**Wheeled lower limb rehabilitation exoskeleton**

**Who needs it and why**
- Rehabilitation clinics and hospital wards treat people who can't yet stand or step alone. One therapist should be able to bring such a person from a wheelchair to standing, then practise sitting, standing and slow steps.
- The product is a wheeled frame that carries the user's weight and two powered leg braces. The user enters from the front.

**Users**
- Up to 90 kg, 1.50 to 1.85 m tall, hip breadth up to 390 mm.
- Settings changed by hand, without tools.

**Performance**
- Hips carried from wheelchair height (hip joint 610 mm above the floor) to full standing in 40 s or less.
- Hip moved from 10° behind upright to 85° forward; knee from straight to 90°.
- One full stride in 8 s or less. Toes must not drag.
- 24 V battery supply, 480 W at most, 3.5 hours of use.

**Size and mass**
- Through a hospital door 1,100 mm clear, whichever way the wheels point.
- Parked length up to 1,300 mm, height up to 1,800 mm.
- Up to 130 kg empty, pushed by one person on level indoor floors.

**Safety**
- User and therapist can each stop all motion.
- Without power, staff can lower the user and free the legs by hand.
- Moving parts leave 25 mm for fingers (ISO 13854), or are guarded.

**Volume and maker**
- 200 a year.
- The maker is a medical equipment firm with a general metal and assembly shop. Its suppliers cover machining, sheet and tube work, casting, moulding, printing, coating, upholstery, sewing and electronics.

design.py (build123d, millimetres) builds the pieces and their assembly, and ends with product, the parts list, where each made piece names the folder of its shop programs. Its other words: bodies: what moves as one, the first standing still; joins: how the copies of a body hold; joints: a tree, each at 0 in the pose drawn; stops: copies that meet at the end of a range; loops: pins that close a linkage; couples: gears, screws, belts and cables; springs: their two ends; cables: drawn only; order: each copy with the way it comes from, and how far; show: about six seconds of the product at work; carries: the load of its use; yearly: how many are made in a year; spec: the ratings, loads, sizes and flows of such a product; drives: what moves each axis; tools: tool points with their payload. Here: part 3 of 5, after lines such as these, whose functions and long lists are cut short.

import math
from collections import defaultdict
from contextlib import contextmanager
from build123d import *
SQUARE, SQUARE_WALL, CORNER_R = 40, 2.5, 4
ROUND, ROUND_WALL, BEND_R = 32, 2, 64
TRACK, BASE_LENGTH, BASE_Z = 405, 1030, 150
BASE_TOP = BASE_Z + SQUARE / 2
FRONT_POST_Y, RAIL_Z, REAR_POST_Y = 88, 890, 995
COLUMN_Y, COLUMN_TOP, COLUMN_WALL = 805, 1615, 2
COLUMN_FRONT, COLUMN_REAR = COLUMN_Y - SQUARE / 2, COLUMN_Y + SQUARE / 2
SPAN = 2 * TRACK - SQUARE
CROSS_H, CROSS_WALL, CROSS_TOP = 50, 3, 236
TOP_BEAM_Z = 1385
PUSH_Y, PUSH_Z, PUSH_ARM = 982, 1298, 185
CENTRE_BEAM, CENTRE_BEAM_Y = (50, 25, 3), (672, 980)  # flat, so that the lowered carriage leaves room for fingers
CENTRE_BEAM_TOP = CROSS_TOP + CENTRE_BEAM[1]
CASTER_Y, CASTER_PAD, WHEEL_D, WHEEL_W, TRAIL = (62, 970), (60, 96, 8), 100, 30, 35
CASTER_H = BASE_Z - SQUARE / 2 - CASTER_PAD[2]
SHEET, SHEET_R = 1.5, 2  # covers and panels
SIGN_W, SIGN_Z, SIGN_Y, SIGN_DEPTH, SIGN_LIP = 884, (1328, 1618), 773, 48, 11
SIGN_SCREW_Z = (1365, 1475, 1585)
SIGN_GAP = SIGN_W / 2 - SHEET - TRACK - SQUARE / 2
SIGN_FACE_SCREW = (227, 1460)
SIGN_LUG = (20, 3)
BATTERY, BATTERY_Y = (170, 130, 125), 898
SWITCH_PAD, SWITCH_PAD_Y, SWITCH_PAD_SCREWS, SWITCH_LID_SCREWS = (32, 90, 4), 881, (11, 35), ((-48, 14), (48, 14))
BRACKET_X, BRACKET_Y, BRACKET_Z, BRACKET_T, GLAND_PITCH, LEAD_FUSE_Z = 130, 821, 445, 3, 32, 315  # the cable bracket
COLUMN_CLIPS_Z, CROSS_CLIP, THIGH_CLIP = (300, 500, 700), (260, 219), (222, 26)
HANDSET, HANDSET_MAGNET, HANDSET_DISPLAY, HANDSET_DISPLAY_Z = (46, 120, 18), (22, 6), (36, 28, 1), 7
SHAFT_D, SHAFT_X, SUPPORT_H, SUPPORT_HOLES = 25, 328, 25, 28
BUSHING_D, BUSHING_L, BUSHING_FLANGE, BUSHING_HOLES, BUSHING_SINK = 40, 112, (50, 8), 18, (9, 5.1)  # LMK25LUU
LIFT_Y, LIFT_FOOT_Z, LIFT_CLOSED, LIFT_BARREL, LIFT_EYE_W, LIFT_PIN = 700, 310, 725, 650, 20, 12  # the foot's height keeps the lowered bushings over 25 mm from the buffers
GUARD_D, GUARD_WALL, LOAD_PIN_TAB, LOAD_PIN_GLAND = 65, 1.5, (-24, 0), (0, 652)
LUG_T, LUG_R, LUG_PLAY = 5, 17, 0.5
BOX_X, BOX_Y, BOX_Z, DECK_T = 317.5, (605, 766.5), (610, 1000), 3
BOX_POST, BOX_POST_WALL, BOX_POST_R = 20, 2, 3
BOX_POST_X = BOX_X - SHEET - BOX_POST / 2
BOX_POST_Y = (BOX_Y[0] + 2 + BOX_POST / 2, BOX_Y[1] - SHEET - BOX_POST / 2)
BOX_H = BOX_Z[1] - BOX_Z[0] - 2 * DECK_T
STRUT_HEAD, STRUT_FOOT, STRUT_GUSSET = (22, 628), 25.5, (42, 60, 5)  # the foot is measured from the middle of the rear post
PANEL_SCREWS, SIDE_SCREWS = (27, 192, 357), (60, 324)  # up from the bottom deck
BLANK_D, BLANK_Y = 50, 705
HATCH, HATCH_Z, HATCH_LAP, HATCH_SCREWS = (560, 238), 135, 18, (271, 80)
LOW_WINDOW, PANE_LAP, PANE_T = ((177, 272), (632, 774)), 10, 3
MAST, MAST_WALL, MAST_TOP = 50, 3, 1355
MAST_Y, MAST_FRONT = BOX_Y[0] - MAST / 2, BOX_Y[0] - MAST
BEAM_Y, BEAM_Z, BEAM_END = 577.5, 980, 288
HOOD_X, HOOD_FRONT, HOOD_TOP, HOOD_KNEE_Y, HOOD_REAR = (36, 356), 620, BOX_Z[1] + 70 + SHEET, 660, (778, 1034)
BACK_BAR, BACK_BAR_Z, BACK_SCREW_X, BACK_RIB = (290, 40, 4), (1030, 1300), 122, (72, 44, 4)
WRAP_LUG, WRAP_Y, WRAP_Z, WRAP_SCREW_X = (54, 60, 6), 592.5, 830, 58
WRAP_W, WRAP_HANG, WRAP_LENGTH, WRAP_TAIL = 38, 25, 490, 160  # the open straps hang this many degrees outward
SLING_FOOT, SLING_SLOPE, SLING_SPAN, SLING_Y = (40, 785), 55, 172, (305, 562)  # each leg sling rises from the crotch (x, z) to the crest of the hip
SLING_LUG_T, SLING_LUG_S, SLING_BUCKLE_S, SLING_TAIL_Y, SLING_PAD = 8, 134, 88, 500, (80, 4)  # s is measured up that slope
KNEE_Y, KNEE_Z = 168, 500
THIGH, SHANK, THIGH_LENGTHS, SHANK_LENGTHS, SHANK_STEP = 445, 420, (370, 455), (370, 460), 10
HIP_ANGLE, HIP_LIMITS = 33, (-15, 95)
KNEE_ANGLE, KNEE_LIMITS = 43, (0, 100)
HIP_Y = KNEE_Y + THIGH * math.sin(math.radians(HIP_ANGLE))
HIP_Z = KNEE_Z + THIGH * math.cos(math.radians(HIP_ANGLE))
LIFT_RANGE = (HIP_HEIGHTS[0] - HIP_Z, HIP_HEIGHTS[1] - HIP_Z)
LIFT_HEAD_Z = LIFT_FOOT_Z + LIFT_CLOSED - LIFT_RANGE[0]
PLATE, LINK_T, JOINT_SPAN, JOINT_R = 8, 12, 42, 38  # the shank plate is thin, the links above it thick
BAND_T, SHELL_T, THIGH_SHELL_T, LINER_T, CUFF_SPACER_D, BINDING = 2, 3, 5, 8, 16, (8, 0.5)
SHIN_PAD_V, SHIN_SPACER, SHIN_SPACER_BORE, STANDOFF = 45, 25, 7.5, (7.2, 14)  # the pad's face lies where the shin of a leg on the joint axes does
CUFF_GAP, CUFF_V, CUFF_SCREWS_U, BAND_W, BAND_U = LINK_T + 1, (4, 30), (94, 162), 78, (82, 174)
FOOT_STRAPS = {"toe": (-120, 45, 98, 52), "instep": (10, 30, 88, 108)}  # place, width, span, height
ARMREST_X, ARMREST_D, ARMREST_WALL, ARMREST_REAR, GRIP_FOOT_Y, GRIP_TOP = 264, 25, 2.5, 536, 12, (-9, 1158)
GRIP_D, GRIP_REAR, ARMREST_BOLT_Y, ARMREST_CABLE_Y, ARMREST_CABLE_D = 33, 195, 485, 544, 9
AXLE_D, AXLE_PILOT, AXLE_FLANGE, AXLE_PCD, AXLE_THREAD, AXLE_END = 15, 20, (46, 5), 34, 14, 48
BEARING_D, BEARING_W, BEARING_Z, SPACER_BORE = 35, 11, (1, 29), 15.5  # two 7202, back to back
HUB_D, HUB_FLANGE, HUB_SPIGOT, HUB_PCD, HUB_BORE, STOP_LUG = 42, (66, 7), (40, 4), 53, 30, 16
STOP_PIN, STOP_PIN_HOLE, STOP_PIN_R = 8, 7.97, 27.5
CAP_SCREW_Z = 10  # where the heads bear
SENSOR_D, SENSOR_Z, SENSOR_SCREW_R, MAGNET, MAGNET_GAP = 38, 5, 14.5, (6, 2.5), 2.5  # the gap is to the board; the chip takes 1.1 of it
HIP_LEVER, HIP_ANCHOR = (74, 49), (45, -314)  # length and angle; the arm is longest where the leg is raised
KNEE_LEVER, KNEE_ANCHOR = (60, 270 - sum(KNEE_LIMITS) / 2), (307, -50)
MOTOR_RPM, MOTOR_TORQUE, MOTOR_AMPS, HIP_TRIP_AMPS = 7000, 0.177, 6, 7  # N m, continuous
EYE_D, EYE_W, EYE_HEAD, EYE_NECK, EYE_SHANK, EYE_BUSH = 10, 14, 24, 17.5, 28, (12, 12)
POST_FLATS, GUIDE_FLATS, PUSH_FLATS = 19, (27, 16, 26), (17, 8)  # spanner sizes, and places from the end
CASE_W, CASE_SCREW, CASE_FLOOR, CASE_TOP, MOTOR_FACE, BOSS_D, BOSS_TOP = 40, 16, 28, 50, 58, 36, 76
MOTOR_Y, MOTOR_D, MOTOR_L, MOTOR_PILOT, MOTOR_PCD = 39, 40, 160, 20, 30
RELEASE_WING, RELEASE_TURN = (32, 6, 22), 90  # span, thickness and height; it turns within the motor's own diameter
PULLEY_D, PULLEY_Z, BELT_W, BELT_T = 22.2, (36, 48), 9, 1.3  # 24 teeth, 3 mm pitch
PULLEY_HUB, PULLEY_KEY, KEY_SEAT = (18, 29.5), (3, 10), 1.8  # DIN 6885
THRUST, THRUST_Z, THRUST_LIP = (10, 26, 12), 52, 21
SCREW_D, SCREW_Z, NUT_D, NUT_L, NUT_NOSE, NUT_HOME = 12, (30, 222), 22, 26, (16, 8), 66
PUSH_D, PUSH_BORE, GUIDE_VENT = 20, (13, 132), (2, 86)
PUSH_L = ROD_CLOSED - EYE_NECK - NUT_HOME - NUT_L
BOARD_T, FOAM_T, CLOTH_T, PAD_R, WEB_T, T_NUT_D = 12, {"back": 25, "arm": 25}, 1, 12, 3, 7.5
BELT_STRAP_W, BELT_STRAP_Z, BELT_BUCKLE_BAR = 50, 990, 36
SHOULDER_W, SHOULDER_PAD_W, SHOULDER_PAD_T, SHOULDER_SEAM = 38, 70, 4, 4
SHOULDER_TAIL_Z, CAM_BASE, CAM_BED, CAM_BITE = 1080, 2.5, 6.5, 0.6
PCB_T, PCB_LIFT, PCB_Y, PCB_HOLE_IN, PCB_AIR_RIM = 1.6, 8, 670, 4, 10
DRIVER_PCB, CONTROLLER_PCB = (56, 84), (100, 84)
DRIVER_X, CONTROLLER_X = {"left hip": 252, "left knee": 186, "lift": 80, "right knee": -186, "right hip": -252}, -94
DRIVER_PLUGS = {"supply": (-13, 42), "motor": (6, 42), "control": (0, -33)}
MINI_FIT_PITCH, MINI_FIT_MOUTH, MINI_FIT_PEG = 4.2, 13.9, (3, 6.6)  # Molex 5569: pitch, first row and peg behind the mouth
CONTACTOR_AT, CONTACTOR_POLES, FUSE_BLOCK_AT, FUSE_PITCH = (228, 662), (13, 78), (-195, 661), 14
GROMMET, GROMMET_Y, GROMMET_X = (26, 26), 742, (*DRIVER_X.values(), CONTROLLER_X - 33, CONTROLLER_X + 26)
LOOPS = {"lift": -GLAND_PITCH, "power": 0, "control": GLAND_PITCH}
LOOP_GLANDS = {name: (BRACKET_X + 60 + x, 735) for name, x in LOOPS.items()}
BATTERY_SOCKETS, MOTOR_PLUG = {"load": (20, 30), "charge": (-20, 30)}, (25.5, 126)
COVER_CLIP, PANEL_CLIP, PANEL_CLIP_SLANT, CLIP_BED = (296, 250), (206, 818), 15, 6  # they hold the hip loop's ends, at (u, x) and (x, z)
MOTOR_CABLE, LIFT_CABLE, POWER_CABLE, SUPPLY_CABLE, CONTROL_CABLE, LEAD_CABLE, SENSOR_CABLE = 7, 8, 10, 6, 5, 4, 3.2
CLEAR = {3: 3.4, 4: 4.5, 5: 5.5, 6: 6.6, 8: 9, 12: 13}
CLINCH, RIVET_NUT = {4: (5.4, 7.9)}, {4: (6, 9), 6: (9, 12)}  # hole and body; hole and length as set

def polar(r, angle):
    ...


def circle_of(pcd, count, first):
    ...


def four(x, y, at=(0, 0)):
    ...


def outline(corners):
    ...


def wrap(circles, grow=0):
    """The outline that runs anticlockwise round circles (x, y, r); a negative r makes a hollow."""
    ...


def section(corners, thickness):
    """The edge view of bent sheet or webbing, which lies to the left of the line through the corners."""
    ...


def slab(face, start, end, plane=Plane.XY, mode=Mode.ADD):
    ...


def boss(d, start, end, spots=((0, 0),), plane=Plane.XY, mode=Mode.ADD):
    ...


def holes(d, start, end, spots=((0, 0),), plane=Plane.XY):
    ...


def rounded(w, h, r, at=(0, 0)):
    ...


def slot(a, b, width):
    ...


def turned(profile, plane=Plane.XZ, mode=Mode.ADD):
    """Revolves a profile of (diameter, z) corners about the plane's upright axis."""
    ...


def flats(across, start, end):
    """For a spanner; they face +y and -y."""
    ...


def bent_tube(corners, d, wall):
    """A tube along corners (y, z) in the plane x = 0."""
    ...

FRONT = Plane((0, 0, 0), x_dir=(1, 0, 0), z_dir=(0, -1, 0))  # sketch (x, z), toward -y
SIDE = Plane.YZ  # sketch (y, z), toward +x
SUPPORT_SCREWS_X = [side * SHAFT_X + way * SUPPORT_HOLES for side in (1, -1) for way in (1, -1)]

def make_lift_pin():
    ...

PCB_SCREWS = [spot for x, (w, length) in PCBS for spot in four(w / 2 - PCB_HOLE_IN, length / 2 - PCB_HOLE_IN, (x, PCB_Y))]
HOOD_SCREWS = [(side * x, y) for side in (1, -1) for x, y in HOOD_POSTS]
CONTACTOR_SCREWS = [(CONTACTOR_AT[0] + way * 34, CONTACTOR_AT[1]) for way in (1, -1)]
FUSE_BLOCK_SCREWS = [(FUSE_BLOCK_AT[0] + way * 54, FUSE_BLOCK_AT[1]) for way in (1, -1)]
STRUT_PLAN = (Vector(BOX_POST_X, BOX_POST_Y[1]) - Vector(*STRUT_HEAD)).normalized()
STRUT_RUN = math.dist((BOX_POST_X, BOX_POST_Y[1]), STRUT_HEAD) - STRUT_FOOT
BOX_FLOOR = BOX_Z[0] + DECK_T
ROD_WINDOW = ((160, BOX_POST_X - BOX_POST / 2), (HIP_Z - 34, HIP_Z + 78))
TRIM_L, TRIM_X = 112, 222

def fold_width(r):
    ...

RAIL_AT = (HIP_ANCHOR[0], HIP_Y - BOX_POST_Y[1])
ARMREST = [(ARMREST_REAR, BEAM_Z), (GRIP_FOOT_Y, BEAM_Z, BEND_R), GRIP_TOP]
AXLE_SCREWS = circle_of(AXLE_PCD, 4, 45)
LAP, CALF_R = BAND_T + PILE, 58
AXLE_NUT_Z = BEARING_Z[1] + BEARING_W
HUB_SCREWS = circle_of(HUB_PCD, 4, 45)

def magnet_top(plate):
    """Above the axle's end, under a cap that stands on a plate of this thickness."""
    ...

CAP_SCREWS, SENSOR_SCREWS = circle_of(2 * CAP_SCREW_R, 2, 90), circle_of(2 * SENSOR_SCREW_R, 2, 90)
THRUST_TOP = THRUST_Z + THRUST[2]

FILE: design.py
def make_push_tube():
    """M16 x 1 for the ball nut at z = 0, M10 for the rod eye at the top; the flats never enter the bush."""
    d, (bore, deep), (nose, length) = PUSH_D - 0.09, PUSH_BORE, NUT_NOSE
    with BuildPart() as tube:
        turned([(nose, 0), (d - 0.8, 0), (d, 0.4), (d, PUSH_L - 1.2), (d - 1.2, PUSH_L), (EYE_D, PUSH_L), (EYE_D, deep + 0.5), (bore, deep), (bore, length + 4.5),
                (nose - 1, length + 4.5), (nose - 1, length + 2), (nose, length + 2)])
        flats(PUSH_FLATS[0], PUSH_L - PUSH_FLATS[1], PUSH_L)
    return tube.part


# ================================================================ boards
def pcb_holes(size):
    return four(size[0] / 2 - PCB_HOLE_IN, size[1] / 2 - PCB_HOLE_IN)


def bare_board(size, pegs=()):
    with BuildPart() as board:
        slab(rounded(*size, 2), 0, PCB_T)
        holes(3.2, 0, PCB_T, pcb_holes(size))
        for peg_at in pegs:
            holes(MINI_FIT_PEG[0], 0, PCB_T, [peg_at])
    return board.part


def make_driver_board():
    (supply_x, edge), (motor_x, _) = DRIVER_PLUGS["supply"], DRIVER_PLUGS["motor"]
    return bare_board(DRIVER_PCB, [(x, edge - MINI_FIT_PEG[1]) for x in (supply_x, motor_x - 2 * MINI_FIT_PITCH, motor_x + 2 * MINI_FIT_PITCH)])


def make_controller_board():
    return bare_board(CONTROLLER_PCB)


def make_sensor_board():
    with BuildPart() as board:
        boss(SENSOR_D, 0, PCB_T)
        holes(3.2, 0, PCB_T, SENSOR_SCREWS)
    return board.part


# ================================================================ standard parts
HEADS = {
    "ISO4762": {3: (5.5, 3), 4: (7, 4), 5: (8.5, 5), 6: (10, 6), 8: (13, 8)},
    "ISO7380": {3: (5.7, 1.65), 4: (7.6, 2.2), 5: (9.5, 2.75), 6: (10.5, 3.3), 8: (14, 4.4)},
}
KEYS = {3: 2, 4: 2.5, 5: 3, 6: 4, 8: 5}


def hexagon(across_flats):
    return outline(circle_of(across_flats / math.cos(math.pi / 6), 6, 0))


def make_screw(standard, d, length):
    shank = [(d, 0.12 * d - length), (0.76 * d, -length), (0, -length)]
    with BuildPart() as screw:
        if standard in HEADS:
            across, top = HEADS[standard][d]
            crown = [(0.9 * across, top), (across, 0.9 * top)] if standard == "ISO4762" else [(0.45 * across, top), (0.9 * across, 0.4 * top), (across, 0.15 * top)]
            turned([(0, top), *crown, (across, 0), (d, 0), *shank])
        else:
            top = 0
            turned([(0, 0), (2.24 * d, 0), (d, -0.62 * d), *shank] if standard == "ISO10642" else [(0, 0), (d, 0), *shank])
        slab(hexagon(KEYS[d] * {"ISO4762": 1.2, "ISO4026": 0.75}.get(standard, 1)), top - 0.35 * d, top, mode=Mode.SUBTRACT)
    return screw.part


def make_sensor_screw():
    with BuildPart() as screw:
        turned([(0, 2.4), (3.6, 2.4), (5.5, 1.4), (5.5, 0), (2.9, 0), (2.9, -4.2), (0.6, -6.5), (0, -6.5)])
    return screw.part


def make_nut(d, across_flats, height, collar=0):
    with BuildPart() as nut:
        slab(hexagon(across_flats), 0, height)
        if collar:
            boss(across_flats - 0.8, height, height + collar)
        holes(d, 0, height + collar)
    return nut.part


def make_ring(bore, outside, height):
    with BuildPart() as ring:
        boss(outside, 0, height)
        holes(bore, 0, height)
    return ring.part


def make_e_clip(groove, outside, thickness):
    with BuildPart() as clip:
        boss(outside, 0, thickness)
        holes(groove, 0, thickness)
        slab(outline([(0, 0.41 * groove), (0, -0.41 * groove), (outside, -0.41 * groove), (outside, 0.41 * groove)]), 0, thickness, mode=Mode.SUBTRACT)
    return clip.part


def make_dowel(d, length):
    with BuildPart() as pin:
        turned([(0, 0), (0.8 * d, 0), (d, 0.1 * d), (d, length - 0.1 * d), (0.8 * d, length), (0, length)])
    return pin.part


def make_magnet(d, height):
    with BuildPart() as disc:
        boss(d, 0, height)
    return disc.part


def make_wiper_ring():
    with BuildPart() as ring:
        Torus(PUSH_D / 2 + 1, 1)
    return ring.part


def make_gland(d, across_flats, height, cable):
    with BuildPart() as gland:
        boss(d, -8, 0)
        slab(hexagon(across_flats), 0, 3.5)
        turned([(0, 3.5), (across_flats, 3.5), (across_flats, height - 4), (0.75 * across_flats, height), (0, height)])
        holes(cable, -8, height)
    return gland.part


def make_grommet():
    ends = ((-GROMMET[0] / 2, 0), (GROMMET[0] / 2, 0))
    with BuildPart() as grommet:
        for lip, low, high in ((6, -2, 0), (0, 0, DECK_T), (6, DECK_T, DECK_T + 2)):
            slab(slot(*ends, GROMMET[1] + lip), low, high)
        slab(slot(*ends, GROMMET[1] - 4), -2, DECK_T + 2, mode=Mode.SUBTRACT)
    return grommet.part


def make_round_grommet():
    """Its lips lie on the wall of the armrest socket."""
    with BuildPart() as grommet:
        turned([(4, 1.5), (12, 1.5), (12, 0), (ARMREST_CABLE_D, 0), (ARMREST_CABLE_D, -4.6), (11, -4.6), (10, -5.8), (4, -5.8)])
    return grommet.part


def make_blanking_plug():
    d = BLANK_D
    with BuildPart() as plug:
        turned([(0, 3), (d + 1, 3), (d + 6, 0), (d, 0), (d, -SHEET), (d + 2, -SHEET), (d - 1, -4.5), (d - 4, -4.5), (d - 4, 1), (0, 1)])
    return plug.part


def make_clinch_nut(d):
    shank, body = CLINCH[d]
    with BuildPart() as nut:
        turned([(d, -0.9), (shank, -0.9), (shank, 0), (body, 0), (body, 2), (d, 2)])
    return nut.part


def make_standoff():
    """It is pressed in from the shell's inner face, z = 0, and ends flush there."""
    # Its hexagon head, which sinks into the sheet, is left off
    return make_ring(5, *STANDOFF)


def make_rivet_nut(d):
    # Its flush head and the bulge that setting raises behind the wall are left off
    barrel, length = RIVET_NUT[d]
    with BuildPart() as nut:
        boss(barrel, -length, 0)
        holes(d, -length, 0)
        holes(d + 0.8, 1.25 * d - length, 0)
    return nut.part


def make_cable_clip():
    """The cables run along y."""
    with BuildPart() as clip:
        slab(rounded(22, 16, 2), 0, 1.5)
        slab(section([(10.5, 1.5), (10.5, 12, 3), (-10.5, 12, 3), (-10.5, 1.5)], 1.2), -2.5, 2.5, FRONT)
    return clip.part


def make_edge_trim():
    """It sits on the sheet's edge at z = 0."""
    with BuildPart() as trim:
        slab(rounded(SHEET + 4, 10, 2, (0, -3)), -TRIM_L / 2, TRIM_L / 2, SIDE)
        slab(outline([(-SHEET / 2, 0), (-SHEET / 2, -10), (SHEET / 2, -10), (SHEET / 2, 0)]), -TRIM_L, TRIM_L, SIDE, Mode.SUBTRACT)
    return trim.part

def make_pillar(d, across_flats, height):
    """A hexagon spacer with a stud below and a thread above."""
    with BuildPart() as pillar:
        slab(hexagon(across_flats), 0, height)
        boss(d, -6, 0)
        holes(d, height - min(height - 1.5, 10), height)
    return pillar.part


def make_t_nut():
    with BuildPart() as nut:
        boss(19, 0, 1.2)
        boss(T_NUT_D, -10, 0)
        holes(6, -10, 1.2)
    return nut.part


def make_tube_plug(w, h, wall):
    with BuildPart() as plug:
        slab(rounded(w, h, CORNER_R), 0, 3)
        chamfer(plug.edges().group_by(Axis.Z)[-1], 1.2)
        slab(rounded(w - 2 * wall, h - 2 * wall, 2.5), -8, 0)
        slab(rounded(w - 2 * wall - 4, h - 2 * wall - 4, 1), -8, 0, mode=Mode.SUBTRACT)
    return plug.part


def make_star_knob(stud, point=None, d=8):
    with BuildPart() as knob:
        slab(wrap([disc for k in range(5) for disc in ((*polar(11.5, 72 * k), 4.5), (*polar(18, 72 * k + 36), -6))]), 10, 21)
        boss(15, 0, 10)
        boss(d, (point[1] if point else 0) - stud, 0)
        if point:
            boss(point[0], -stud, 0)
    return knob.part


def pulley_key():
    return slot(*[(0, sum(PULLEY_Z) / 2 + way * (PULLEY_KEY[1] - PULLEY_KEY[0]) / 2) for way in (-1, 1)], PULLEY_KEY[0])


def make_pulley_key():
    with BuildPart() as key:
        slab(pulley_key(), KEY_SEAT - 5 - PULLEY_KEY[0], KEY_SEAT - 5, SIDE)
    return key.part


# ================================================================ bought units
def make_caster_stem():
    with BuildPart() as stem:
        boss(12, 0, 18)
        slab(hexagon(22), -4, 0)
        boss(52, -9, -4)
    return stem.part


def make_caster_fork():
    """The wheel trails toward +y."""
    axle = (TRAIL, WHEEL_D / 2 - CASTER_H)
    with BuildPart() as fork:
        slab(outline([(-27, -12), (-24, -38, 12), (axle[0] - 8, axle[1] - 14, 8), (axle[0] + 16, axle[1] - 8, 10), (38, -12)]), -WHEEL_W / 2 - 6, WHEEL_W / 2 + 6, SIDE)
        slab(rounded(WHEEL_W + 6, 200, 1), -CASTER_H, -17, mode=Mode.SUBTRACT)
        boss(60, -17, -9)
        boss(8, -WHEEL_W / 2 - 6, WHEEL_W / 2 + 6, [axle], SIDE)
    return fork.part


def make_caster_axle_cap():
    with BuildPart() as cap:
        slab(hexagon(13), 0, 6)
    return cap.part


def make_caster_wheel():
    half, d = WHEEL_W / 2, WHEEL_D
    with BuildPart() as wheel:
        turned([(8.1, -half - 2.8), (22, -half - 2.8), (24, -9), (d - 30, -9), (d - 26, -half), (d, -half, 9), (d, half, 9), (d - 26, half), (d - 30, 9), (24, 9), (22, half + 2.8), (8.1, half + 2.8)])
    return wheel.part


def make_caster_pedal():
    with BuildPart() as pedal:
        slab(section([(30.5, -12), (52, -12, 8), (60, -17, 8), (78, -14, 3), (78, -36)], 2.5), -18, 18, SIDE)
    return pedal.part


def make_shaft_support():
    # SHF25; the clamp screw across its slit is left off
    with BuildPart() as support:
        slab(wrap([(SUPPORT_HOLES, 0, 7), (0, 0.01, 21), (-SUPPORT_HOLES, 0, 7), (0, -0.01, 21)]), 0, 10)
        boss(42, 10, SUPPORT_H)
        holes(SHAFT_D, 0, SUPPORT_H)
        holes(7, 0, 10, [(SUPPORT_HOLES, 0), (-SUPPORT_HOLES, 0)])
        slab(outline([(-0.75, 0), (0.75, 0), (0.75, 22), (-0.75, 22)]), 0, SUPPORT_H, mode=Mode.SUBTRACT)
    return support.part


def make_ball_bushing():
    flange, thick = BUSHING_FLANGE
    with BuildPart() as bushing:
        slab(rounded(flange, flange, 7), -thick, 0)
        boss(BUSHING_D, 0, BUSHING_L - thick)
        holes(SHAFT_D + 0.04, -thick, BUSHING_L)
        holes(CLEAR[5], -thick, 0, four(BUSHING_HOLES, BUSHING_HOLES))
        holes(BUSHING_SINK[0], -thick, BUSHING_SINK[1] - thick, four(BUSHING_HOLES, BUSHING_HOLES))
    return bushing.part


LIFT_MOTOR_X, LIFT_ROD_D, LIFT_SOCKET = -72, 30, (44, 50)


def make_lift_actuator():
    """Its lower eye is the origin."""
    with BuildPart() as case:
        slab(outline([(-14, 26), (-14, -14, 13), (14, -14, 13), (14, 26)]), -LIFT_EYE_W / 2, LIFT_EYE_W / 2, SIDE)
        slab(wrap([(0, 0, 36), (LIFT_MOTOR_X, 0, 38)]), 24, 92)
        boss(66, 92, 236, [(LIFT_MOTOR_X, 0)])
        boss(46, 92, LIFT_BARREL)
        boss(50, LIFT_BARREL - 22, LIFT_BARREL)
        boss(22, 30, LIFT_SOCKET[0], [(0, LIFT_SOCKET[1])], SIDE)  # keyed socket, 6 pins
        holes(LIFT_ROD_D + 0.1, 96, LIFT_CLOSED)
        holes(LIFT_PIN + 0.1, -20, 20, plane=SIDE)
    return case.part


def make_lift_rod():
    """Its upper eye is the origin."""
    with BuildPart() as rod:
        boss(LIFT_ROD_D, 100 - LIFT_CLOSED, -36)
        slab(outline([(-11, -36), (11, -36), (14, 14, 12), (-14, 14, 12)]), -LIFT_EYE_W / 2, LIFT_EYE_W / 2, SIDE)
        holes(LIFT_PIN + 0.1, -20, 20, plane=SIDE)
    return rod.part


def make_lowering_ring():
    """Turned by hand, it lets the rod down without power."""
    low = LIFT_BARREL - LIFT_CLOSED + 5
    with BuildPart() as ring:
        boss(56, low, low + 26)
        holes(8, low + 3, low + 26, circle_of(60, 10, 0))
        holes(LIFT_ROD_D, low, low + 26)
    return ring.part


def make_load_pin():
    """It weighs what the lift carries; the tab keeps its measuring axis upright."""
    pin = make_lift_pin()
    with BuildPart() as cell:
        add(pin)
        boss(24, -20, 0)
        slab(slot((0, 0), LOAD_PIN_TAB, 12), -2, 0)
        holes(CLEAR[4], -2, 0, [LOAD_PIN_TAB])
    return cell.part


def make_leg_motor():
    """Planetary head, motor, brake and encoder, from the mounting face."""
    with BuildPart() as motor:
        turned([(10.1, -2), (MOTOR_PILOT - 0.04, -2), (MOTOR_PILOT - 0.04, 0), (MOTOR_D, 0), (MOTOR_D, 44), (MOTOR_D - 2, 44), (MOTOR_D - 2, 46), (MOTOR_D, 46), (MOTOR_D, 118),
                (MOTOR_D - 2, 118), (MOTOR_D - 2, 146), (MOTOR_D - 6, 146), (MOTOR_D - 6, MOTOR_L), (0, MOTOR_L), (0, 20), (10.1, 20)])
        slab(rounded(14, 14, 2, (0, MOTOR_PLUG[0] - 1.5)), MOTOR_PLUG[1], MOTOR_PLUG[1] + 18)  # keyed socket, 8 pins
        holes(3, 0, 9, circle_of(MOTOR_PCD, 4, 0))
    return motor.part


def make_brake_release():
    """A quarter turn holds the brake off, so that the joint can be moved by hand. At the knee its wing stands out of the cover's open end."""
    span, t, height = RELEASE_WING
    with BuildPart() as wing:
        boss(12, MOTOR_L, MOTOR_L + 8)
        slab(rounded(span, height - 3, 5, (0, MOTOR_L + (height + 3) / 2)), -t / 2, t / 2, SIDE)
    return wing.part


def key_seat():
    slab(pulley_key(), -6, KEY_SEAT - 5, SIDE, Mode.SUBTRACT)


SET_SCREW_Z, BELT_Z = (PULLEY_HUB[1] + PULLEY_Z[0]) / 2, sum(PULLEY_Z) / 2


def make_leg_motor_shaft():
    with BuildPart() as shaft:
        boss(10, PULLEY_HUB[1], MOTOR_FACE + 19.9)
        slab(rounded(4, 12, 0.5, (6.5, 0)), PULLEY_HUB[1], PULLEY_Z[0], mode=Mode.SUBTRACT)
        key_seat()
    return shaft.part


def keyed_bore():
    holes(10, PULLEY_HUB[1], THRUST_Z)
    slab(outline([(x, way * PULLEY_KEY[0] / 2) for x, way in ((0, 1), (-6.4, 1), (-6.4, -1), (0, -1))]), PULLEY_HUB[1], THRUST_Z, mode=Mode.SUBTRACT)


def make_screw_pulley():
    # The teeth of pulleys and belt are left off
    low, high = PULLEY_Z
    with BuildPart() as pulley:
        boss(PULLEY_D, low, high)
        boss(15, high, THRUST_Z)
        for z in (low, high - 1):
            boss(27, z, z + 1)
        keyed_bore()
    return pulley.part


def make_motor_pulley():
    """The set screw sits in its hub, beside the belt's track."""
    with BuildPart() as pulley:
        boss(PULLEY_D, *PULLEY_Z)
        boss(*PULLEY_HUB, PULLEY_Z[0])
        keyed_bore()
        holes(4, 0, PULLEY_D, [(0, SET_SCREW_Z)], SIDE)
    return pulley.part


def make_belt():
    with BuildPart() as belt:
        slab(slot((0, 0), (0, MOTOR_Y), PULLEY_D + 2 * BELT_T), BELT_Z - BELT_W / 2, BELT_Z + BELT_W / 2)
        slab(slot((0, 0), (0, MOTOR_Y), PULLEY_D), *PULLEY_Z, mode=Mode.SUBTRACT)
    return belt.part


def make_ball_screw():
    with BuildPart() as screw:
        boss(THRUST[0], SCREW_Z[0], THRUST_TOP)
        boss(SCREW_D, THRUST_TOP, SCREW_Z[1])
        key_seat()
    return screw.part


def make_ball_nut():
    with BuildPart() as nut:
        boss(NUT_D, -NUT_L, 0)
        boss(NUT_NOSE[0], 0, NUT_NOSE[1])
        holes(SCREW_D + 0.05, -NUT_L, NUT_NOSE[1])
    return nut.part


def make_foam_grip():
    with BuildPart() as grip:
        bent_tube([(GRIP_REAR, BEAM_Z), *ARMREST[1:]], GRIP_D, (GRIP_D - ARMREST_D) / 2)
    return grip.part


def make_grip_stop_button():
    shank = ARMREST_D - 2 * ARMREST_WALL - 0.1
    with BuildPart() as button:
        turned([(0, -12), (shank - 1, -12), (shank, -11), (shank, 0), (GRIP_D, 0), (GRIP_D, 10, 3), (0, 10)])
        boss(9, 0, GRIP_D / 2 + 7, [(0, 5)], FRONT)
    return button.part


def make_band_loop():
    """It lies flat on the band."""
    with BuildPart() as loop:
        slab(rounded(18, BAND_W + 10, 4), -3, 0, FRONT)
        slab(rounded(9, BAND_W + 2, 1), -3, 0, FRONT, Mode.SUBTRACT)
    return loop.part


def make_strap_loop():
    """It goes round both plies of the toe strap, which run along z."""
    w, t = FOOT_STRAPS["toe"][1] + 0.4, BAND_T + LAP + 0.4
    with BuildPart() as loop:
        slab(rounded(t + 4, w + 4, 2.5), -1.5, 1.5)
        slab(rounded(t, w, 0.5), -1.5, 1.5, mode=Mode.SUBTRACT)
    return loop.part


def buckle_bar():
    """The strap runs round it, and locks under load."""
    thick = fold_width(2 * WEB_T) - 2 * WEB_T
    slab(rounded(WRAP_W + 10, 24, 3), -2, 2, FRONT)
    slab(rounded(WRAP_W + 2, 10, 1, (0, 1.8)), -5, 5, FRONT, Mode.SUBTRACT)
    slab(rounded(thick, 8, WEB_T, (0, WEB_T + 4)), -WRAP_W / 2 - 2, WRAP_W / 2 + 2, SIDE)


def make_wrap_buckle():
    with BuildPart() as buckle:
        slab(rounded(WRAP_W + 8, 48, 6, (0, -30)), -5, 5, FRONT)
        buckle_bar()
        slab(rounded(WRAP_W - 4, 16, 3, (0, -32)), -5, 5, FRONT, Mode.SUBTRACT)
        slab(rounded(WRAP_W + 4, 6.4, 1), -54, -20, mode=Mode.SUBTRACT)
    return buckle.part


def make_wrap_buckle_tongue():
    with BuildPart() as tongue:
        slab(rounded(WRAP_W + 8, 10, 2, (0, -11)), -5, 5, FRONT)
        buckle_bar()
        slab(rounded(5, 26, 2, (0, -27)), -3, 3, FRONT)
        for way in (1, -1):
            slab(outline([(way * (WRAP_W / 2 + x), z) for x, z in ((-4, -14), (-1, -14), (-1, -32), (1.5, -32), (-2, -46), (-4, -46))]), -3, 3, FRONT)
    return tongue.part


def make_belt_buckle():
    """Both halves, closed; y = 0 is the face of the chest belt, or of a leg sling."""
    half = BELT_STRAP_W / 2
    with BuildPart() as buckle:
        slab(rounded(2 * BELT_BUCKLE_BAR + 8, BELT_STRAP_W + 10, 5), 0, 8, FRONT)
        for way in (1, -1):
            slab(rounded(16, BELT_STRAP_W + 2, 1, (way * (BELT_BUCKLE_BAR + 2), 0)), 0, 8, FRONT, Mode.SUBTRACT)
            boss(2 * BAND_T, -half - 2, half + 2, [(way * BELT_BUCKLE_BAR, -2 * BAND_T)])
        slab(rounded(44, BELT_STRAP_W + 4, 6), 8, 11, FRONT)
    return buckle.part


def make_cam_buckle():
    """Its bolt hole is the origin; the strap runs along y, between bed and cam."""
    wide = SHOULDER_W + 10
    with BuildPart() as buckle:
        slab(rounded(wide, 66, 4, (0, 21)), 0, CAM_BASE)
        slab(rounded(wide, 22, 4, (0, 43)), 0, 20)
        slab(rounded(30, 26, 4, (0, 25)), 16, 20)
        slab(rounded(SHOULDER_W + 1, 120, 1), CAM_BED, CAM_BED + WEB_T, mode=Mode.SUBTRACT)
        slab(rounded(SHOULDER_W + 1, 6, 1, (0, 43)), CAM_BED + WEB_T - CAM_BITE, CAM_BED + WEB_T)
        holes(CLEAR[6], 0, CAM_BASE)
    return buckle.part


def make_battery():
    with BuildPart() as pack:
        slab(rounded(*BATTERY[:2], 8), 0, BATTERY[2])
        fillet(pack.edges().group_by(Axis.Z)[-1] + pack.edges().group_by(Axis.Z)[0], 3)
        for spot in BATTERY_SOCKETS.values():
            slab(rounded(24, 14, 2, spot), BATTERY[2], BATTERY[2] + 10)  # keyed sockets
    return pack.part


def make_contactor():
    with BuildPart() as can:
        slab(wrap([(34, 0, 7), (0, 0.01, 25), (-34, 0, 7), (0, -0.01, 25)]), 0, 3)
        turned([(0, 3), (50, 3), (50, 66, 4), (0, 66)])
        boss(12, 66, CONTACTOR_POLES[1], [(CONTACTOR_POLES[0], 0), (-CONTACTOR_POLES[0], 0)])
        holes(CLEAR[4], 0, 3, [(34, 0), (-34, 0)])
    return can.part


def make_contactor_cover():
    top = CONTACTOR_POLES[1] + 8
    with BuildPart() as cover:
        turned([(50, 56), (53, 56), (53, top, 3), (0, top), (0, top - 1.5), (50, top - 1.5)])
        holes(POWER_CABLE + 0.5, top - 2, top, [(CONTACTOR_POLES[0], 0), (-CONTACTOR_POLES[0], 0)])
    return cover.part


FUSE_WAYS, FUSE_STUD = [(FUSE_PITCH * (k - 2.5), 20) for k in range(6)], (0, -23)


def fuse_catches():
    return rounded(95.2, 12, 0.5)


def make_fuse_cover():
    with BuildPart() as cover:
        slab(rounded(97, 63, 4.5), 3, 36)
        slab(rounded(94, 60, 3), 3, 34.5, mode=Mode.SUBTRACT)
        slab(fuse_catches(), 8, 10, mode=Mode.SUBTRACT)
        holes(SUPPLY_CABLE + 0.5, 34, 36, FUSE_WAYS)
        holes(POWER_CABLE + 0.5, 34, 36, [FUSE_STUD])
    return cover.part


def make_fuse_block():
    with BuildPart() as block:
        slab(rounded(122, 64, 5), 0, 3)
        slab(rounded(94, 60, 3), 3, 20)
        slab(fuse_catches(), 8, 10)
        for k in range(6):
            slab(rounded(5, 19, 1, (FUSE_PITCH * (k - 2.5), -8)), 20, 32)
        holes(CLEAR[4], 0, 3, [(54, 0), (-54, 0)])
    return block.part


def make_lead_fuse():
    """Its tab's hole is the origin; the leads leave both ends along y."""
    with BuildPart() as holder:
        slab(slot((0, 0), (0, 20), 12), 0, 2)
        slab(rounded(26, 36, 4, (0, 28)), 0, 14)
        holes(CLEAR[4], 0, 2)
    return holder.part


def panel_device(front, depth):
    """For a 22 mm hole; the panel's face is z = 0."""
    with BuildPart() as device:
        turned([(0, -depth), (22, -depth), (22, 0), *front, (0, front[-1][1])])
    return device.part


def make_stop_button():
    return panel_device([(30, 0), (30, 10), (20, 10), (20, 16), (40, 18), (40, 26), (28, 31)], 40)


def make_main_switch():
    return panel_device([(29, 0), (29, 9), (14, 9), (12, 24)], 36)


def make_charge_socket():
    return panel_device([(27, 0), (27, 3), (22, 4)], 24)


HANDSET_STOP = (0, 40)


def make_handset():
    """It stands on the push arm, and its magnet holds it to the column; the keys face +y."""
    w, h, t = HANDSET
    with BuildPart() as handset:
        slab(rounded(w, h, 8), -t, 0, FRONT)
        holes(HANDSET_MAGNET[0] + 0.1, -HANDSET_MAGNET[1], 0, plane=FRONT)
        slab(rounded(*HANDSET_DISPLAY[:2], 2, (0, HANDSET_DISPLAY_Z)), -t, HANDSET_DISPLAY[2] - t, FRONT, Mode.SUBTRACT)
        boss(10, -t - 1.5, -t, [(x, z) for x in (-10, 10) for z in (-48, -33, -18)], FRONT)
    return handset.part


def make_handset_display():
    with BuildPart() as display:
        slab(rounded(*HANDSET_DISPLAY[:2], 2, (0, HANDSET_DISPLAY_Z)), -HANDSET[2], HANDSET_DISPLAY[2] - HANDSET[2], FRONT)
    return display.part


def make_handset_stop():
    with BuildPart() as button:
        turned([(0, 0), (14, 0), (14, 7), (30, 9), (30, 14), (20, 18), (0, 18)])
    return button.part


# ================================================================ where each copy sits, in the order of assembly
SIDES = {"left": 1, "right": -1}
PX, PY, PZ, NX, NY, NZ = (1, 0, 0), (0, 1, 0), (0, 0, 1), (-1, 0, 0), (0, -1, 0), (0, 0, -1)
places, bodies = defaultdict(list), {"frame": []}
joins, joints, loops, couples, stops, springs, drives = [], [], [], [], [], [], []
benches = [[]]  # the steps of the whole, and of each group that is being built aside


def xyz(vector):
    return [round(c, 4) for c in Vector(vector)]


def point(place, x=0, y=0, z=0):
    return xyz((place * Pos(x, y, z)).position)


def toward(place, way):
    return xyz((Location((0, 0, 0), place.orientation) * Pos(way)).position)


def facing(at, way, x_dir=None):
    """A place whose z axis looks along way."""
    return Plane(at, x_dir=x_dir or (PY if abs(way[0]) > 0.9 else PX), z_dir=way).location


def copy(piece, body, place):
    places[piece].append(place)
    bodies.setdefault(body, []).append(f"{piece}-{len(places[piece])}")
    return bodies[body][-1]


def step(names, way=None, travel=60, **how):
    benches[-1].append({"put": names, **({"from": xyz(way), "travel": travel} if way else {}), **how})


def put(piece, body, place, way=None, travel=60, **how):
    name = copy(piece, body, place)
    step([name], way, travel, **how)
    return name


def drive_in(piece, body, spots, travel=60):
    """Screws, nuts, clips and plugs, each along its own axis."""
    return [put(piece, body, place, toward(place, PZ), travel) for place in spots]


def join(how, name, *others):
    joins.extend([name, other, how] for other in others)


@contextmanager
def aside(name, way=None, travel=60, **how):
    benches.append([])
    yield
    steps = benches.pop()
    benches[-1].append({"group": name, "steps": steps})
    step([f"@{name}"], way, travel, **how)


def joint(name, kind, on, moves, at, axis, **more):
    joints.append({"name": name, "type": kind, "on": on, "moves": moves, "at": xyz(at), "axis": xyz(axis), **more})


def rivet_nuts(d, body, tube, spots):
    join("crimp", tube, *drive_in(f"Rivet nut M{d}", body, spots, 20))


def bolt(screw, nut, body, spots, grip, nut_travel=15, then=()):
    """Screws along their places' axes, with nuts on the far side of the grip."""
    drive_in(screw, body, spots)
    for place in spots:
        put(nut, body, place * Pos(0, 0, -grip) * Rot(180, 0, 0), path=[toward(place, (0, 0, -nut_travel)), *then])


def glands(size, body, spots, wall, travel=12):
    for place in spots:
        drive_in(f"Cable gland {size}", body, [place])
        drive_in(f"Gland nut {size}", body, [place * Pos(0, 0, -wall) * Rot(180, 0, 0)], travel)


# ---------------------------------------------------------------- frame: MIG welded in a fixture
CROSS_Z, CENTRE_BEAM_Z = CROSS_TOP - CROSS_H / 2, (CROSS_TOP + CENTRE_BEAM_TOP) / 2
cross_member = put("Cross member", "frame", facing((-SPAN / 2, COLUMN_Y, CROSS_Z), PX, NY))
centre_beam = put("Centre beam", "frame", facing((0, CENTRE_BEAM_Y[0], CENTRE_BEAM_Z), PY), PZ)
join("weld", centre_beam, cross_member)
for x in (LIFT_EYE_W / 2 + LUG_PLAY, -LIFT_EYE_W / 2 - LUG_PLAY - LUG_T):
    join("weld", put("Foot lug", "frame", facing((x, LIFT_Y, LIFT_FOOT_Z), PX), PZ), centre_beam)
battery_tray = put("Battery tray", "frame", Pos(0, BATTERY_Y, CENTRE_BEAM_TOP), PZ)
join("weld", battery_tray, centre_beam)
join("weld", put("Cable bracket", "frame", facing((BRACKET_X, BRACKET_Y, CROSS_TOP), NY), PZ), cross_member)
columns, push_arms, base_rails, rear_posts = {}, {}, {}, {}
for name, side in SIDES.items():
    x = side * TRACK
    columns[name] = column = put("Column", "frame", Pos(x, COLUMN_Y, BASE_TOP) * Rot(0, 0, 90 - 90 * side), (side, 0, 0))
    base_rails[name] = rail = put("Base rail", "frame", facing((x, 0, BASE_Z), PY), NZ)
    join("weld", column, cross_member, rail)
    for y in CASTER_Y:
        with aside(f"{name} caster pad at {y}", NZ):
            pad = put("Caster pad", "frame", Pos(x, y, CASTER_H))
            join("weld", pad, put("Weld nut", "frame", Pos(x, y, CASTER_H + CASTER_PAD[2]), PZ), rail)
    side_rail = put("Side rail", "frame", Pos(x, 0, 0), NY, 150)
    join("weld", side_rail, rail, column)
    join("weld", put("Hoop", "frame", Pos(x, 0, 0), PZ), side_rail)
    join("weld", put("Front infill", "frame", Pos(x, 0, 0), path=[[0, 20, 0], [side * 80, 0, 0]]), rail, side_rail)
    join("weld", put("Rear infill", "frame", Pos(x, 0, 0), (side, 0, 0), 80), rail, column)
    rear_posts[name] = put("Rear post", "frame", Pos(x, 0, 0), PY, 100)
    join("weld", rear_posts[name], rail, column)
    push_arms[name] = put("Push arm", "frame", facing((x, COLUMN_REAR, PUSH_Z), PY, (-side, 0, 0)), PY)
    join("weld", push_arms[name], column)
join("weld", put("Switch pad", "frame", Pos(TRACK, SWITCH_PAD_Y, RAIL_Z + ROUND / 2), PZ), rear_posts["left"])
top_beam = put("Top beam", "frame", facing((-SPAN / 2, COLUMN_Y, TOP_BEAM_Z), PX, NY), NY)
join("weld", top_beam, *columns.values())
SIGN_SEATS = [facing((side * SIGN_FACE_SCREW[0], SIGN_Y + SHEET, SIGN_FACE_SCREW[1]), NY) for side in (1, -1)]
for seat in SIGN_SEATS:
    join("weld", put("Sign lug", "frame", seat * Pos(0, 0, -SIGN_GAP - SIGN_LUG[1]), PZ), top_beam)
join("weld", put("Push bar", "frame", facing((-SPAN / 2, PUSH_Y, PUSH_Z), PX), PZ), *push_arms.values())

for name, side in SIDES.items():
    x = side * TRACK
    join("press", base_rails[name], *drive_in("Black plug", "frame", [facing((x, 0, BASE_Z), NY)]), *drive_in("White plug", "frame", [facing((x, BASE_LENGTH, BASE_Z), PY)]))
    join("press", push_arms[name], *drive_in("White plug", "frame", [facing((x, COLUMN_REAR + PUSH_ARM, PUSH_Z), PY)]))
    rivet_nuts(4, "frame", columns[name], [facing((x + side * SQUARE / 2, COLUMN_Y, z), (side, 0, 0)) for z in SIGN_SCREW_Z])
join("press", centre_beam, *drive_in("Centre beam plug", "frame", [facing((0, y, CENTRE_BEAM_Z), way) for y, way in zip(CENTRE_BEAM_Y, (NY, PY))]))
for tube, z, way in ((cross_member, CROSS_TOP, PZ), (top_beam, TOP_BEAM_Z - SQUARE / 2, NZ)):
    rivet_nuts(6, "frame", tube, [facing((x, COLUMN_Y, z), way) for x in SUPPORT_SCREWS_X])

# cable grips, and the fuse of the battery's thin lead
glands("M16", "frame", [facing((BRACKET_X + x, BRACKET_Y, BRACKET_Z), PY) for x in LOOPS.values()], BRACKET_T)
LEAD_FUSE = facing((BRACKET_X, BRACKET_Y, LEAD_FUSE_Z), PY, NX)
put("Lead fuse", "frame", LEAD_FUSE, PY)
bolt("Thread lock screw M4x12", "Lock nut M4", "frame", [LEAD_FUSE * Pos(0, 0, 2)], 2 + BRACKET_T)
join("glue", columns["left"], *drive_in("Cable clip", "frame", [facing((TRACK, COLUMN_REAR, z), PY) for z in COLUMN_CLIPS_Z]))
join("glue", cross_member, *drive_in("Cable clip", "frame", [facing((CROSS_CLIP[0], COLUMN_REAR, CROSS_CLIP[1]), PY, PZ)]))

CASTER_SWING = {"left front": 180, "right front": 195, "left rear": -62, "right rear": 0}
for caster, swing in CASTER_SWING.items():
    name, end = caster.split()
    top = Pos(SIDES[name] * TRACK, CASTER_Y[end == "rear"], CASTER_H)
    fork = top * Rot(0, 0, swing)
    hub = fork * Pos(0, TRAIL, WHEEL_D / 2 - CASTER_H)
    unit = [copy("Caster stem", "frame", top), copy("Caster fork", f"{caster} fork", fork), copy("Caster wheel", f"{caster} wheel", hub * Rot(0, 90, 0))]
    unit += [copy("Caster axle head", f"{caster} fork", hub * Rot(0, 90 * way, 0) * Pos(0, 0, WHEEL_W / 2 + 6)) for way in (1, -1)]
    unit += [copy("Caster brake pedal", f"{caster} fork", fork)] if end == "rear" else []
    step(unit, NZ)
    joint(f"{caster} swivel", "hinge", "frame", f"{caster} fork", top.position, PZ)
    joint(f"{caster} wheel", "hinge", f"{caster} fork", f"{caster} wheel", hub.position, toward(hub, PX))

# ---------------------------------------------------------------- carriage
TOP_DECK = BOX_Z[1]
PCB_Z = TOP_DECK + PCB_LIFT
pelvis_beams, wrap_places, panel_clips = {}, {}, {}

with aside("carriage", NY, 900):
    mast = put("Mast", "carriage", Pos(0, MAST_Y, BOX_Z[0]))
    decks = [put("Bottom deck", "carriage", Pos(0, 0, BOX_Z[0]), PY)]
    posts = [put("Box post", "carriage", Pos(side * BOX_POST_X, y, BOX_FLOOR + BOX_H / 2) * turn * Pos(0, 0, -BOX_H / 2), PZ)
             for side, y, turn in ((1, BOX_POST_Y[0], Rot(0, 0, 0)), (-1, BOX_POST_Y[0], Rot(0, 180, 0)), (1, BOX_POST_Y[1], Rot(180, 0, 0)), (-1, BOX_POST_Y[1], Rot(0, 0, 180)))]
    struts = []  # each makes a triangle with mast and bottom deck, so that the decks are loaded in their own planes only
    for side in (1, -1):
        head, plan = Vector(side * STRUT_HEAD[0], STRUT_HEAD[1], BOX_FLOOR + BOX_H), Vector(side * STRUT_PLAN.X, STRUT_PLAN.Y)
        foot = head + plan * STRUT_RUN - Vector(0, 0, BOX_H)
        struts.append(put("Box strut", "carriage", Plane(foot, x_dir=plan * BOX_H + Vector(0, 0, STRUT_RUN), z_dir=head - foot).location, PZ, 420))
    decks.append(put("Top deck", "carriage", Pos(0, 0, TOP_DECK - DECK_T), PY, 300))
    for plate in decks:
        join("weld", plate, mast, *posts, *struts)
    for side in (1, -1):
        join("weld", put("Strut gusset", "carriage", facing((side * (MAST / 2 - CORNER_R - STRUT_GUSSET[2] / 2), BOX_Y[0], TOP_DECK), PX), PY), mast, decks[1])
    for name, side in SIDES.items():
        pelvis_beams[name] = put("Pelvis beam", "carriage", facing((side * MAST / 2, BEAM_Y, BEAM_Z), (side, 0, 0), (0, -side, 0)), NY)
        join("weld", pelvis_beams[name], mast, put("Sling lug", "carriage", Pos(0, SLING_Y[1] + SLING_LUG_T / 2, BEAM_Z - SQUARE / 2) * Rot(0, 0, 90 - 90 * side) * Rot(90, 0, 0), NZ))
        rail = facing((side * (BOX_POST_X - BOX_POST / 2), BOX_POST_Y[1], HIP_Z + RAIL_AT[0]), (-side, 0, 0))
        join("weld", put("Width rail", "carriage", rail, PY), posts[2 + (side < 0)])
        wrap_places[name] = Pos(0, WRAP_Y, 0) * Rot(0, 0, 90 - 90 * side)
        join("weld", put("Wrap lug", "carriage", Pos(0, WRAP_LUG[2] / 2, WRAP_Z) * wrap_places[name] * Rot(90, 0, 0), (side, 0, 0)), mast)
    join("weld", put("Lift guard", "carriage", Pos(0, LIFT_Y, TOP_DECK), PY, 150), decks[1])
    for x in (LIFT_EYE_W / 2 + LUG_PLAY, -LIFT_EYE_W / 2 - LUG_PLAY - LUG_T):
        join("weld", put("Head lug", "carriage", facing((x, LIFT_Y, LIFT_HEAD_Z), PX), PY), mast)
    for z in BACK_BAR_Z:
        back_bar = put("Back bar", "carriage", facing((0, MAST_FRONT, z), NY), NY)
        join("weld", back_bar, mast)
        for side in (1, -1):
            join("weld", put("Back rib", "carriage", Pos(side * MAST / 2, MAST_FRONT, z) * Rot(0, 90 - 90 * side, 0), PZ), back_bar, mast)
    join("press", mast, *drive_in("Mast plug", "carriage", [Pos(0, MAST_Y, MAST_TOP)]))

    front, rear = BOX_POST_Y[0] - BOX_POST / 2, BOX_POST_Y[1] + BOX_POST / 2
    for post, (y, face, way, side) in zip(posts, [(*row, side) for row in zip(BOX_POST_Y, (front, rear), (NY, PY)) for side in (1, -1)]):
        rivet_nuts(4, "carriage", post, [facing((side * BOX_POST_X, face, BOX_FLOOR + z), way) for z in PANEL_SCREWS]
                   + [facing((side * (BOX_X - SHEET), y, BOX_FLOOR + z), (side, 0, 0)) for z in SIDE_SCREWS])

    front_panel = put("Front panel", "carriage", facing((0, front, BOX_FLOOR), NY), PX, 700)
    for side in (1, -1):
        join("clamp", put("Edge trim", "carriage", Pos(side * TRIM_X, front - SHEET / 2, ROD_WINDOW[1][0]), path=[[0, 0, 12], [0, -80, 0]]), front_panel)
        panel_clips[side] = facing((side * PANEL_CLIP[0], front - SHEET, PANEL_CLIP[1]), NY) * Rot(0, 0, side * PANEL_CLIP_SLANT)
        join("glue", front_panel, *drive_in("Cable clip", "carriage", [panel_clips[side]]))
        join("glue", put("Window pane", "carriage", facing((side * sum(LOW_WINDOW[0]) / 2, front, sum(LOW_WINDOW[1]) / 2), PY), path=[[0, 30, 0], [side * 200, 0, 0]]), front_panel)
    for piece, cover, spot in (("Contactor", "Contactor cover", CONTACTOR_AT), ("Fuse block", "Fuse cover", FUSE_BLOCK_AT)):
        step([copy(part, "carriage", Pos(*spot, BOX_FLOOR)) for part in (piece, cover)], (math.copysign(1, spot[0]), 0, 0), 200)
    bolt("Thread lock screw M4x12", "Lock nut M4", "carriage", [Pos(*spot, BOX_FLOOR + 3) for spot in CONTACTOR_SCREWS + FUSE_BLOCK_SCREWS], 3 + DECK_T)
    glands("M16", "carriage", [facing((*spot, BOX_Z[0]), NZ) for spot in LOOP_GLANDS.values()], DECK_T)
    glands("M12", "carriage", [Pos(*LOAD_PIN_GLAND, TOP_DECK)], DECK_T)
    for x in GROMMET_X:
        join("snap", put("Grommet", "carriage", Pos(x, GROMMET_Y, TOP_DECK - DECK_T), PZ), decks[1])
    drive_in("Board pillar", "carriage", [Pos(*spot, TOP_DECK) for spot in PCB_SCREWS])
    for x in DRIVER_X.values():
        put("Driver board", "carriage", Pos(x, PCB_Y, PCB_Z), PZ)
    put("Controller board", "carriage", Pos(CONTROLLER_X, PCB_Y, PCB_Z), PZ)
    drive_in("Thread lock screw M3x6", "carriage", [Pos(*spot, PCB_Z + PCB_T) for spot in PCB_SCREWS])
    drive_in("Hood pillar", "carriage", [Pos(*spot, TOP_DECK) for spot in HOOD_SCREWS])
    for name, side in SIDES.items():
        put(f"{name.title()} hood", "carriage", Pos(0, 0, TOP_DECK), PZ, 100)
    drive_in("Thread lock screw M3x6", "carriage", [Pos(*spot, HOOD_TOP) for spot in HOOD_SCREWS])

    head = Pos(0, LIFT_Y, LIFT_HEAD_Z)
    step([copy("Lift actuator", "frame", Pos(0, LIFT_Y, LIFT_FOOT_Z)), copy("Lift rod", "carriage", head), copy("Lowering ring", "carriage", head)], NZ, 800)
    pin_x = LIFT_EYE_W / 2 + LUG_PLAY + LUG_T
    LOAD_PIN = head * facing((-pin_x, 0, 0), PX)
    put("Load pin", "carriage", LOAD_PIN, NX)
    drive_in("Thread lock screw M4x6", "carriage", [LOAD_PIN * Pos(*LOAD_PIN_TAB, -2) * Rot(180, 0, 0)])
    put("E-clip 10", "carriage", head * facing((pin_x + 0.5, 0, 0), PX, NY), PY, 25)

    hatch = facing((0, rear + SHEET, BOX_FLOOR + HATCH_Z), PY)
    with aside("rear panel", PY, 120):
        rear_panel = put("Rear panel", "carriage", facing((0, rear + SHEET, BOX_FLOOR), NY))
        join("press", rear_panel, *drive_in("Clinch nut M4", "carriage", [hatch * Pos(*spot, -SHEET) * Rot(180, 0, 0) for spot in four(*HATCH_SCREWS)]))
    panel_screws = [facing((side * BOX_POST_X, y, BOX_FLOOR + z), way) for y, way in ((front - SHEET, NY), (rear + SHEET, PY)) for side in (1, -1) for z in PANEL_SCREWS]
    drive_in("Thread lock screw M4x12", "carriage", panel_screws)
    put("Service hatch", "carriage", hatch, PY, 120)
    drive_in("Thread lock screw M4x6", "carriage", [hatch * Pos(*spot, SHEET) for spot in four(*HATCH_SCREWS)])
    for side in (1, -1):
        out = (side, 0, 0)
        panel = put("Side panel", "carriage", facing((side * (BOX_X - SHEET / 2) - SHEET / 2, sum(BOX_POST_Y) / 2, BOX_FLOOR + BOX_H / 2), PX), out)
        join("snap", panel, *drive_in("Blanking plug", "carriage", [facing((side * BOX_X, BLANK_Y, HIP_Z + HIP_ANCHOR[0]), out)], 20))
        drive_in("Thread lock screw M4x12", "carriage", [facing((side * BOX_X, y, BOX_FLOOR + z), out) for y in BOX_POST_Y for z in SIDE_SCREWS])
        for z, way in ((BOX_Z[0], PZ), (TOP_DECK, NZ)):
            seat = facing((side * SHAFT_X, COLUMN_Y, z), way)
            put("Ball bushing", "carriage", seat, toward(seat, NZ), 120)
            seats = [seat * Pos(*spot, BUSHING_SINK[1] - BUSHING_FLANGE[1]) * Rot(180, 0, 0) for spot in four(BUSHING_HOLES, BUSHING_HOLES)]
            bolt("Screw M5x20", "Lock nut M5", "carriage", seats, BUSHING_FLANGE[1] - BUSHING_SINK[1] + DECK_T, 130, [[0, 120, 0]])
        shaft = put("Guide shaft", "frame", Pos(side * SHAFT_X, COLUMN_Y, CROSS_TOP), PZ, 900)
        join("press", put("Buffer", "frame", Pos(side * SHAFT_X, COLUMN_Y, CROSS_TOP + SUPPORT_H), NZ), shaft)
        for z, way in ((CROSS_TOP, PZ), (TOP_BEAM_Z - SQUARE / 2, NZ)):
            seat = facing((side * SHAFT_X, COLUMN_Y, z), way)
            join("clamp", put("Shaft support", "frame", seat, toward(seat, NZ)), shaft)
drive_in("Thread lock screw M6x25", "frame", [facing((x, COLUMN_Y, z), way) for z, way in ((CROSS_TOP + 10, PZ), (TOP_BEAM_Z - SQUARE / 2 - 10, NZ)) for x in SUPPORT_SCREWS_X], 30)
put("Lift pin", "frame", facing((-pin_x, LIFT_Y, LIFT_FOOT_Z), PX), NX)
put("E-clip 10", "frame", facing((pin_x + 0.5, LIFT_Y, LIFT_FOOT_Z), PX, PY), NY, 25)
joint("lift", "slide", "frame", "carriage", (0, LIFT_Y, LIFT_HEAD_Z), PZ, range=list(LIFT_RANGE))
# The lift has no brake of its own: its screw locks itself
# Its rod only pushes: when the feet land, the screw runs free, and the carriage rests on the legs with its own weight at most.
drives.append({"joint": "lift", "by": ["Lift actuator-1", "Lift rod-1"], "rated": 3000, "peak": 4000, "speed": 16, "brake": True})


# ---------------------------------------------------------------- legs
def link(y, z, lean):
    """A link's plane: x is u, y is v, and z the product's x."""
    return facing((0, y, z), PX, (0, math.sin(math.radians(lean)), math.cos(math.radians(lean))))


ARM_LINK, SLIDER_LINK = link(HIP_Y, HIP_Z, 0), link(HIP_Y, HIP_Z, HIP_ANGLE)
THIGH_LINK, SHANK_LINK = link(KNEE_Y, KNEE_Z, HIP_ANGLE), link(KNEE_Y, KNEE_Z, HIP_ANGLE - KNEE_ANGLE)
_, ANKLE_Y, ANKLE_Z = point(SHANK_LINK, -SHANK)


def on(plane, side, spot, x, turn=0, way=1):
    """A place on a link, x from the middle of the frame; it looks outward, or inward with way = -1."""
    return plane * Pos(*spot, side * x) * Rot(0, 0, turn) * Rot(90 - 90 * side * way, 0, 0)


def flat(plane, side, x, thickness=LINK_T):
    """The place of a plate whose inner face is at x; both legs use the same plate."""
    return plane * Pos(0, 0, x if side > 0 else -x - thickness)


def along(plane, side, spot, x, x_way, z_way=1):
    """A place whose z runs along the link and whose x points outward (1) or inward (-1)."""
    return plane * facing((*spot, side * x), (z_way, 0, 0), (0, 0, side * x_way))


def pivot(name, side, axle_plane, axle_body, axle_plate, hub_plane, hub_body, face, lug, stop_angles, hub_plate):
    """Axle, stop pins, hub and bearings of a hip or knee."""
    seat, hub_place, out = on(axle_plane, side, (0, 0), face), on(hub_plane, side, (0, 0), face, lug), (side, 0, 0)
    with aside(f"{name} axle", (-side, 0, 0), 80):
        axle = put("Axle", axle_body, seat)
        carrier = put(f"{name.split()[-1].title()} magnet carrier", axle_body, seat * Pos(0, 0, AXLE_END), out)
        join("glue", carrier, axle, put("Magnet", axle_body, seat * Pos(0, 0, AXLE_END + magnet_top(hub_plate) - MAGNET[1]), out))
    drive_in("Thread lock countersunk screw M4x16", axle_body, [seat * Pos(*spot, -LINK_T - AXLE_FLANGE[1]) * Rot(180, 0, 0) for spot in AXLE_SCREWS])
    pins = drive_in("Stop pin", axle_body, [on(axle_plane, side, polar(STOP_PIN_R, angle), face - LINK_T) for angle in stop_angles])
    join("press", axle_plate, *pins)
    with aside(f"{name} hub", out, 70):
        hub = put("Hub", hub_body, hub_place)
        for z, way in zip(BEARING_Z, (-side, side)):
            rings = [copy("Pivot bearing outer ring", hub_body, hub_place * Pos(0, 0, z)), copy("Pivot bearing inner ring", axle_body, hub_place * Pos(0, 0, z))]
            step(rings, (way, 0, 0))
            join("press", rings[0], hub)
            if way != side:
                put("Bearing spacer", axle_body, hub_place * Pos(0, 0, z + BEARING_W), out)
    join("glue", axle, *drive_in("Thread lock axle nut", axle_body, [seat * Pos(0, 0, AXLE_NUT_Z)]))  # thread lock
    return hub, pins, hub_place


def close_pivot(name, body, hub_place, plate, notch):
    """The hub's screws, and the cap with its sensor."""
    face = hub_place * Pos(0, 0, JOINT_SPAN + plate)
    drive_in(f"Thread lock screw M5x{plate + HUB_FLANGE[1] + 1}", body, [face * Pos(*spot) for spot in HUB_SCREWS])
    cap = face * Rot(0, 0, notch * toward(face, PZ)[0])
    with aside(f"{name} cap", toward(face, PZ)):
        put("Joint cap", body, cap)
        board = cap * Pos(0, 0, SENSOR_Z + PCB_T) * Rot(180, 0, 0)
        put("Sensor board", body, board, toward(board, PZ))
        drive_in("Sensor screw", body, [board * Pos(*spot, PCB_T) for spot in SENSOR_SCREWS])
    drive_in("Thread lock screw M3x16", body, [cap * Pos(*spot, CAP_SCREW_Z) for spot in CAP_SCREWS])
    return cap


def lever_tip(kind, flexion):
    """In the plane of the link that holds the rod's anchor."""
    return polar(HIP_LEVER[0], HIP_LEVER[1] - flexion) if kind == "hip" else polar(KNEE_LEVER[0], KNEE_LEVER[1] + flexion)


RODS = {"hip": (HIP_ANCHOR, HIP_ANGLE, HIP_LIMITS, HIP_TRIP_AMPS), "knee": (KNEE_ANCHOR, KNEE_ANGLE, KNEE_LIMITS, MOTOR_AMPS)}
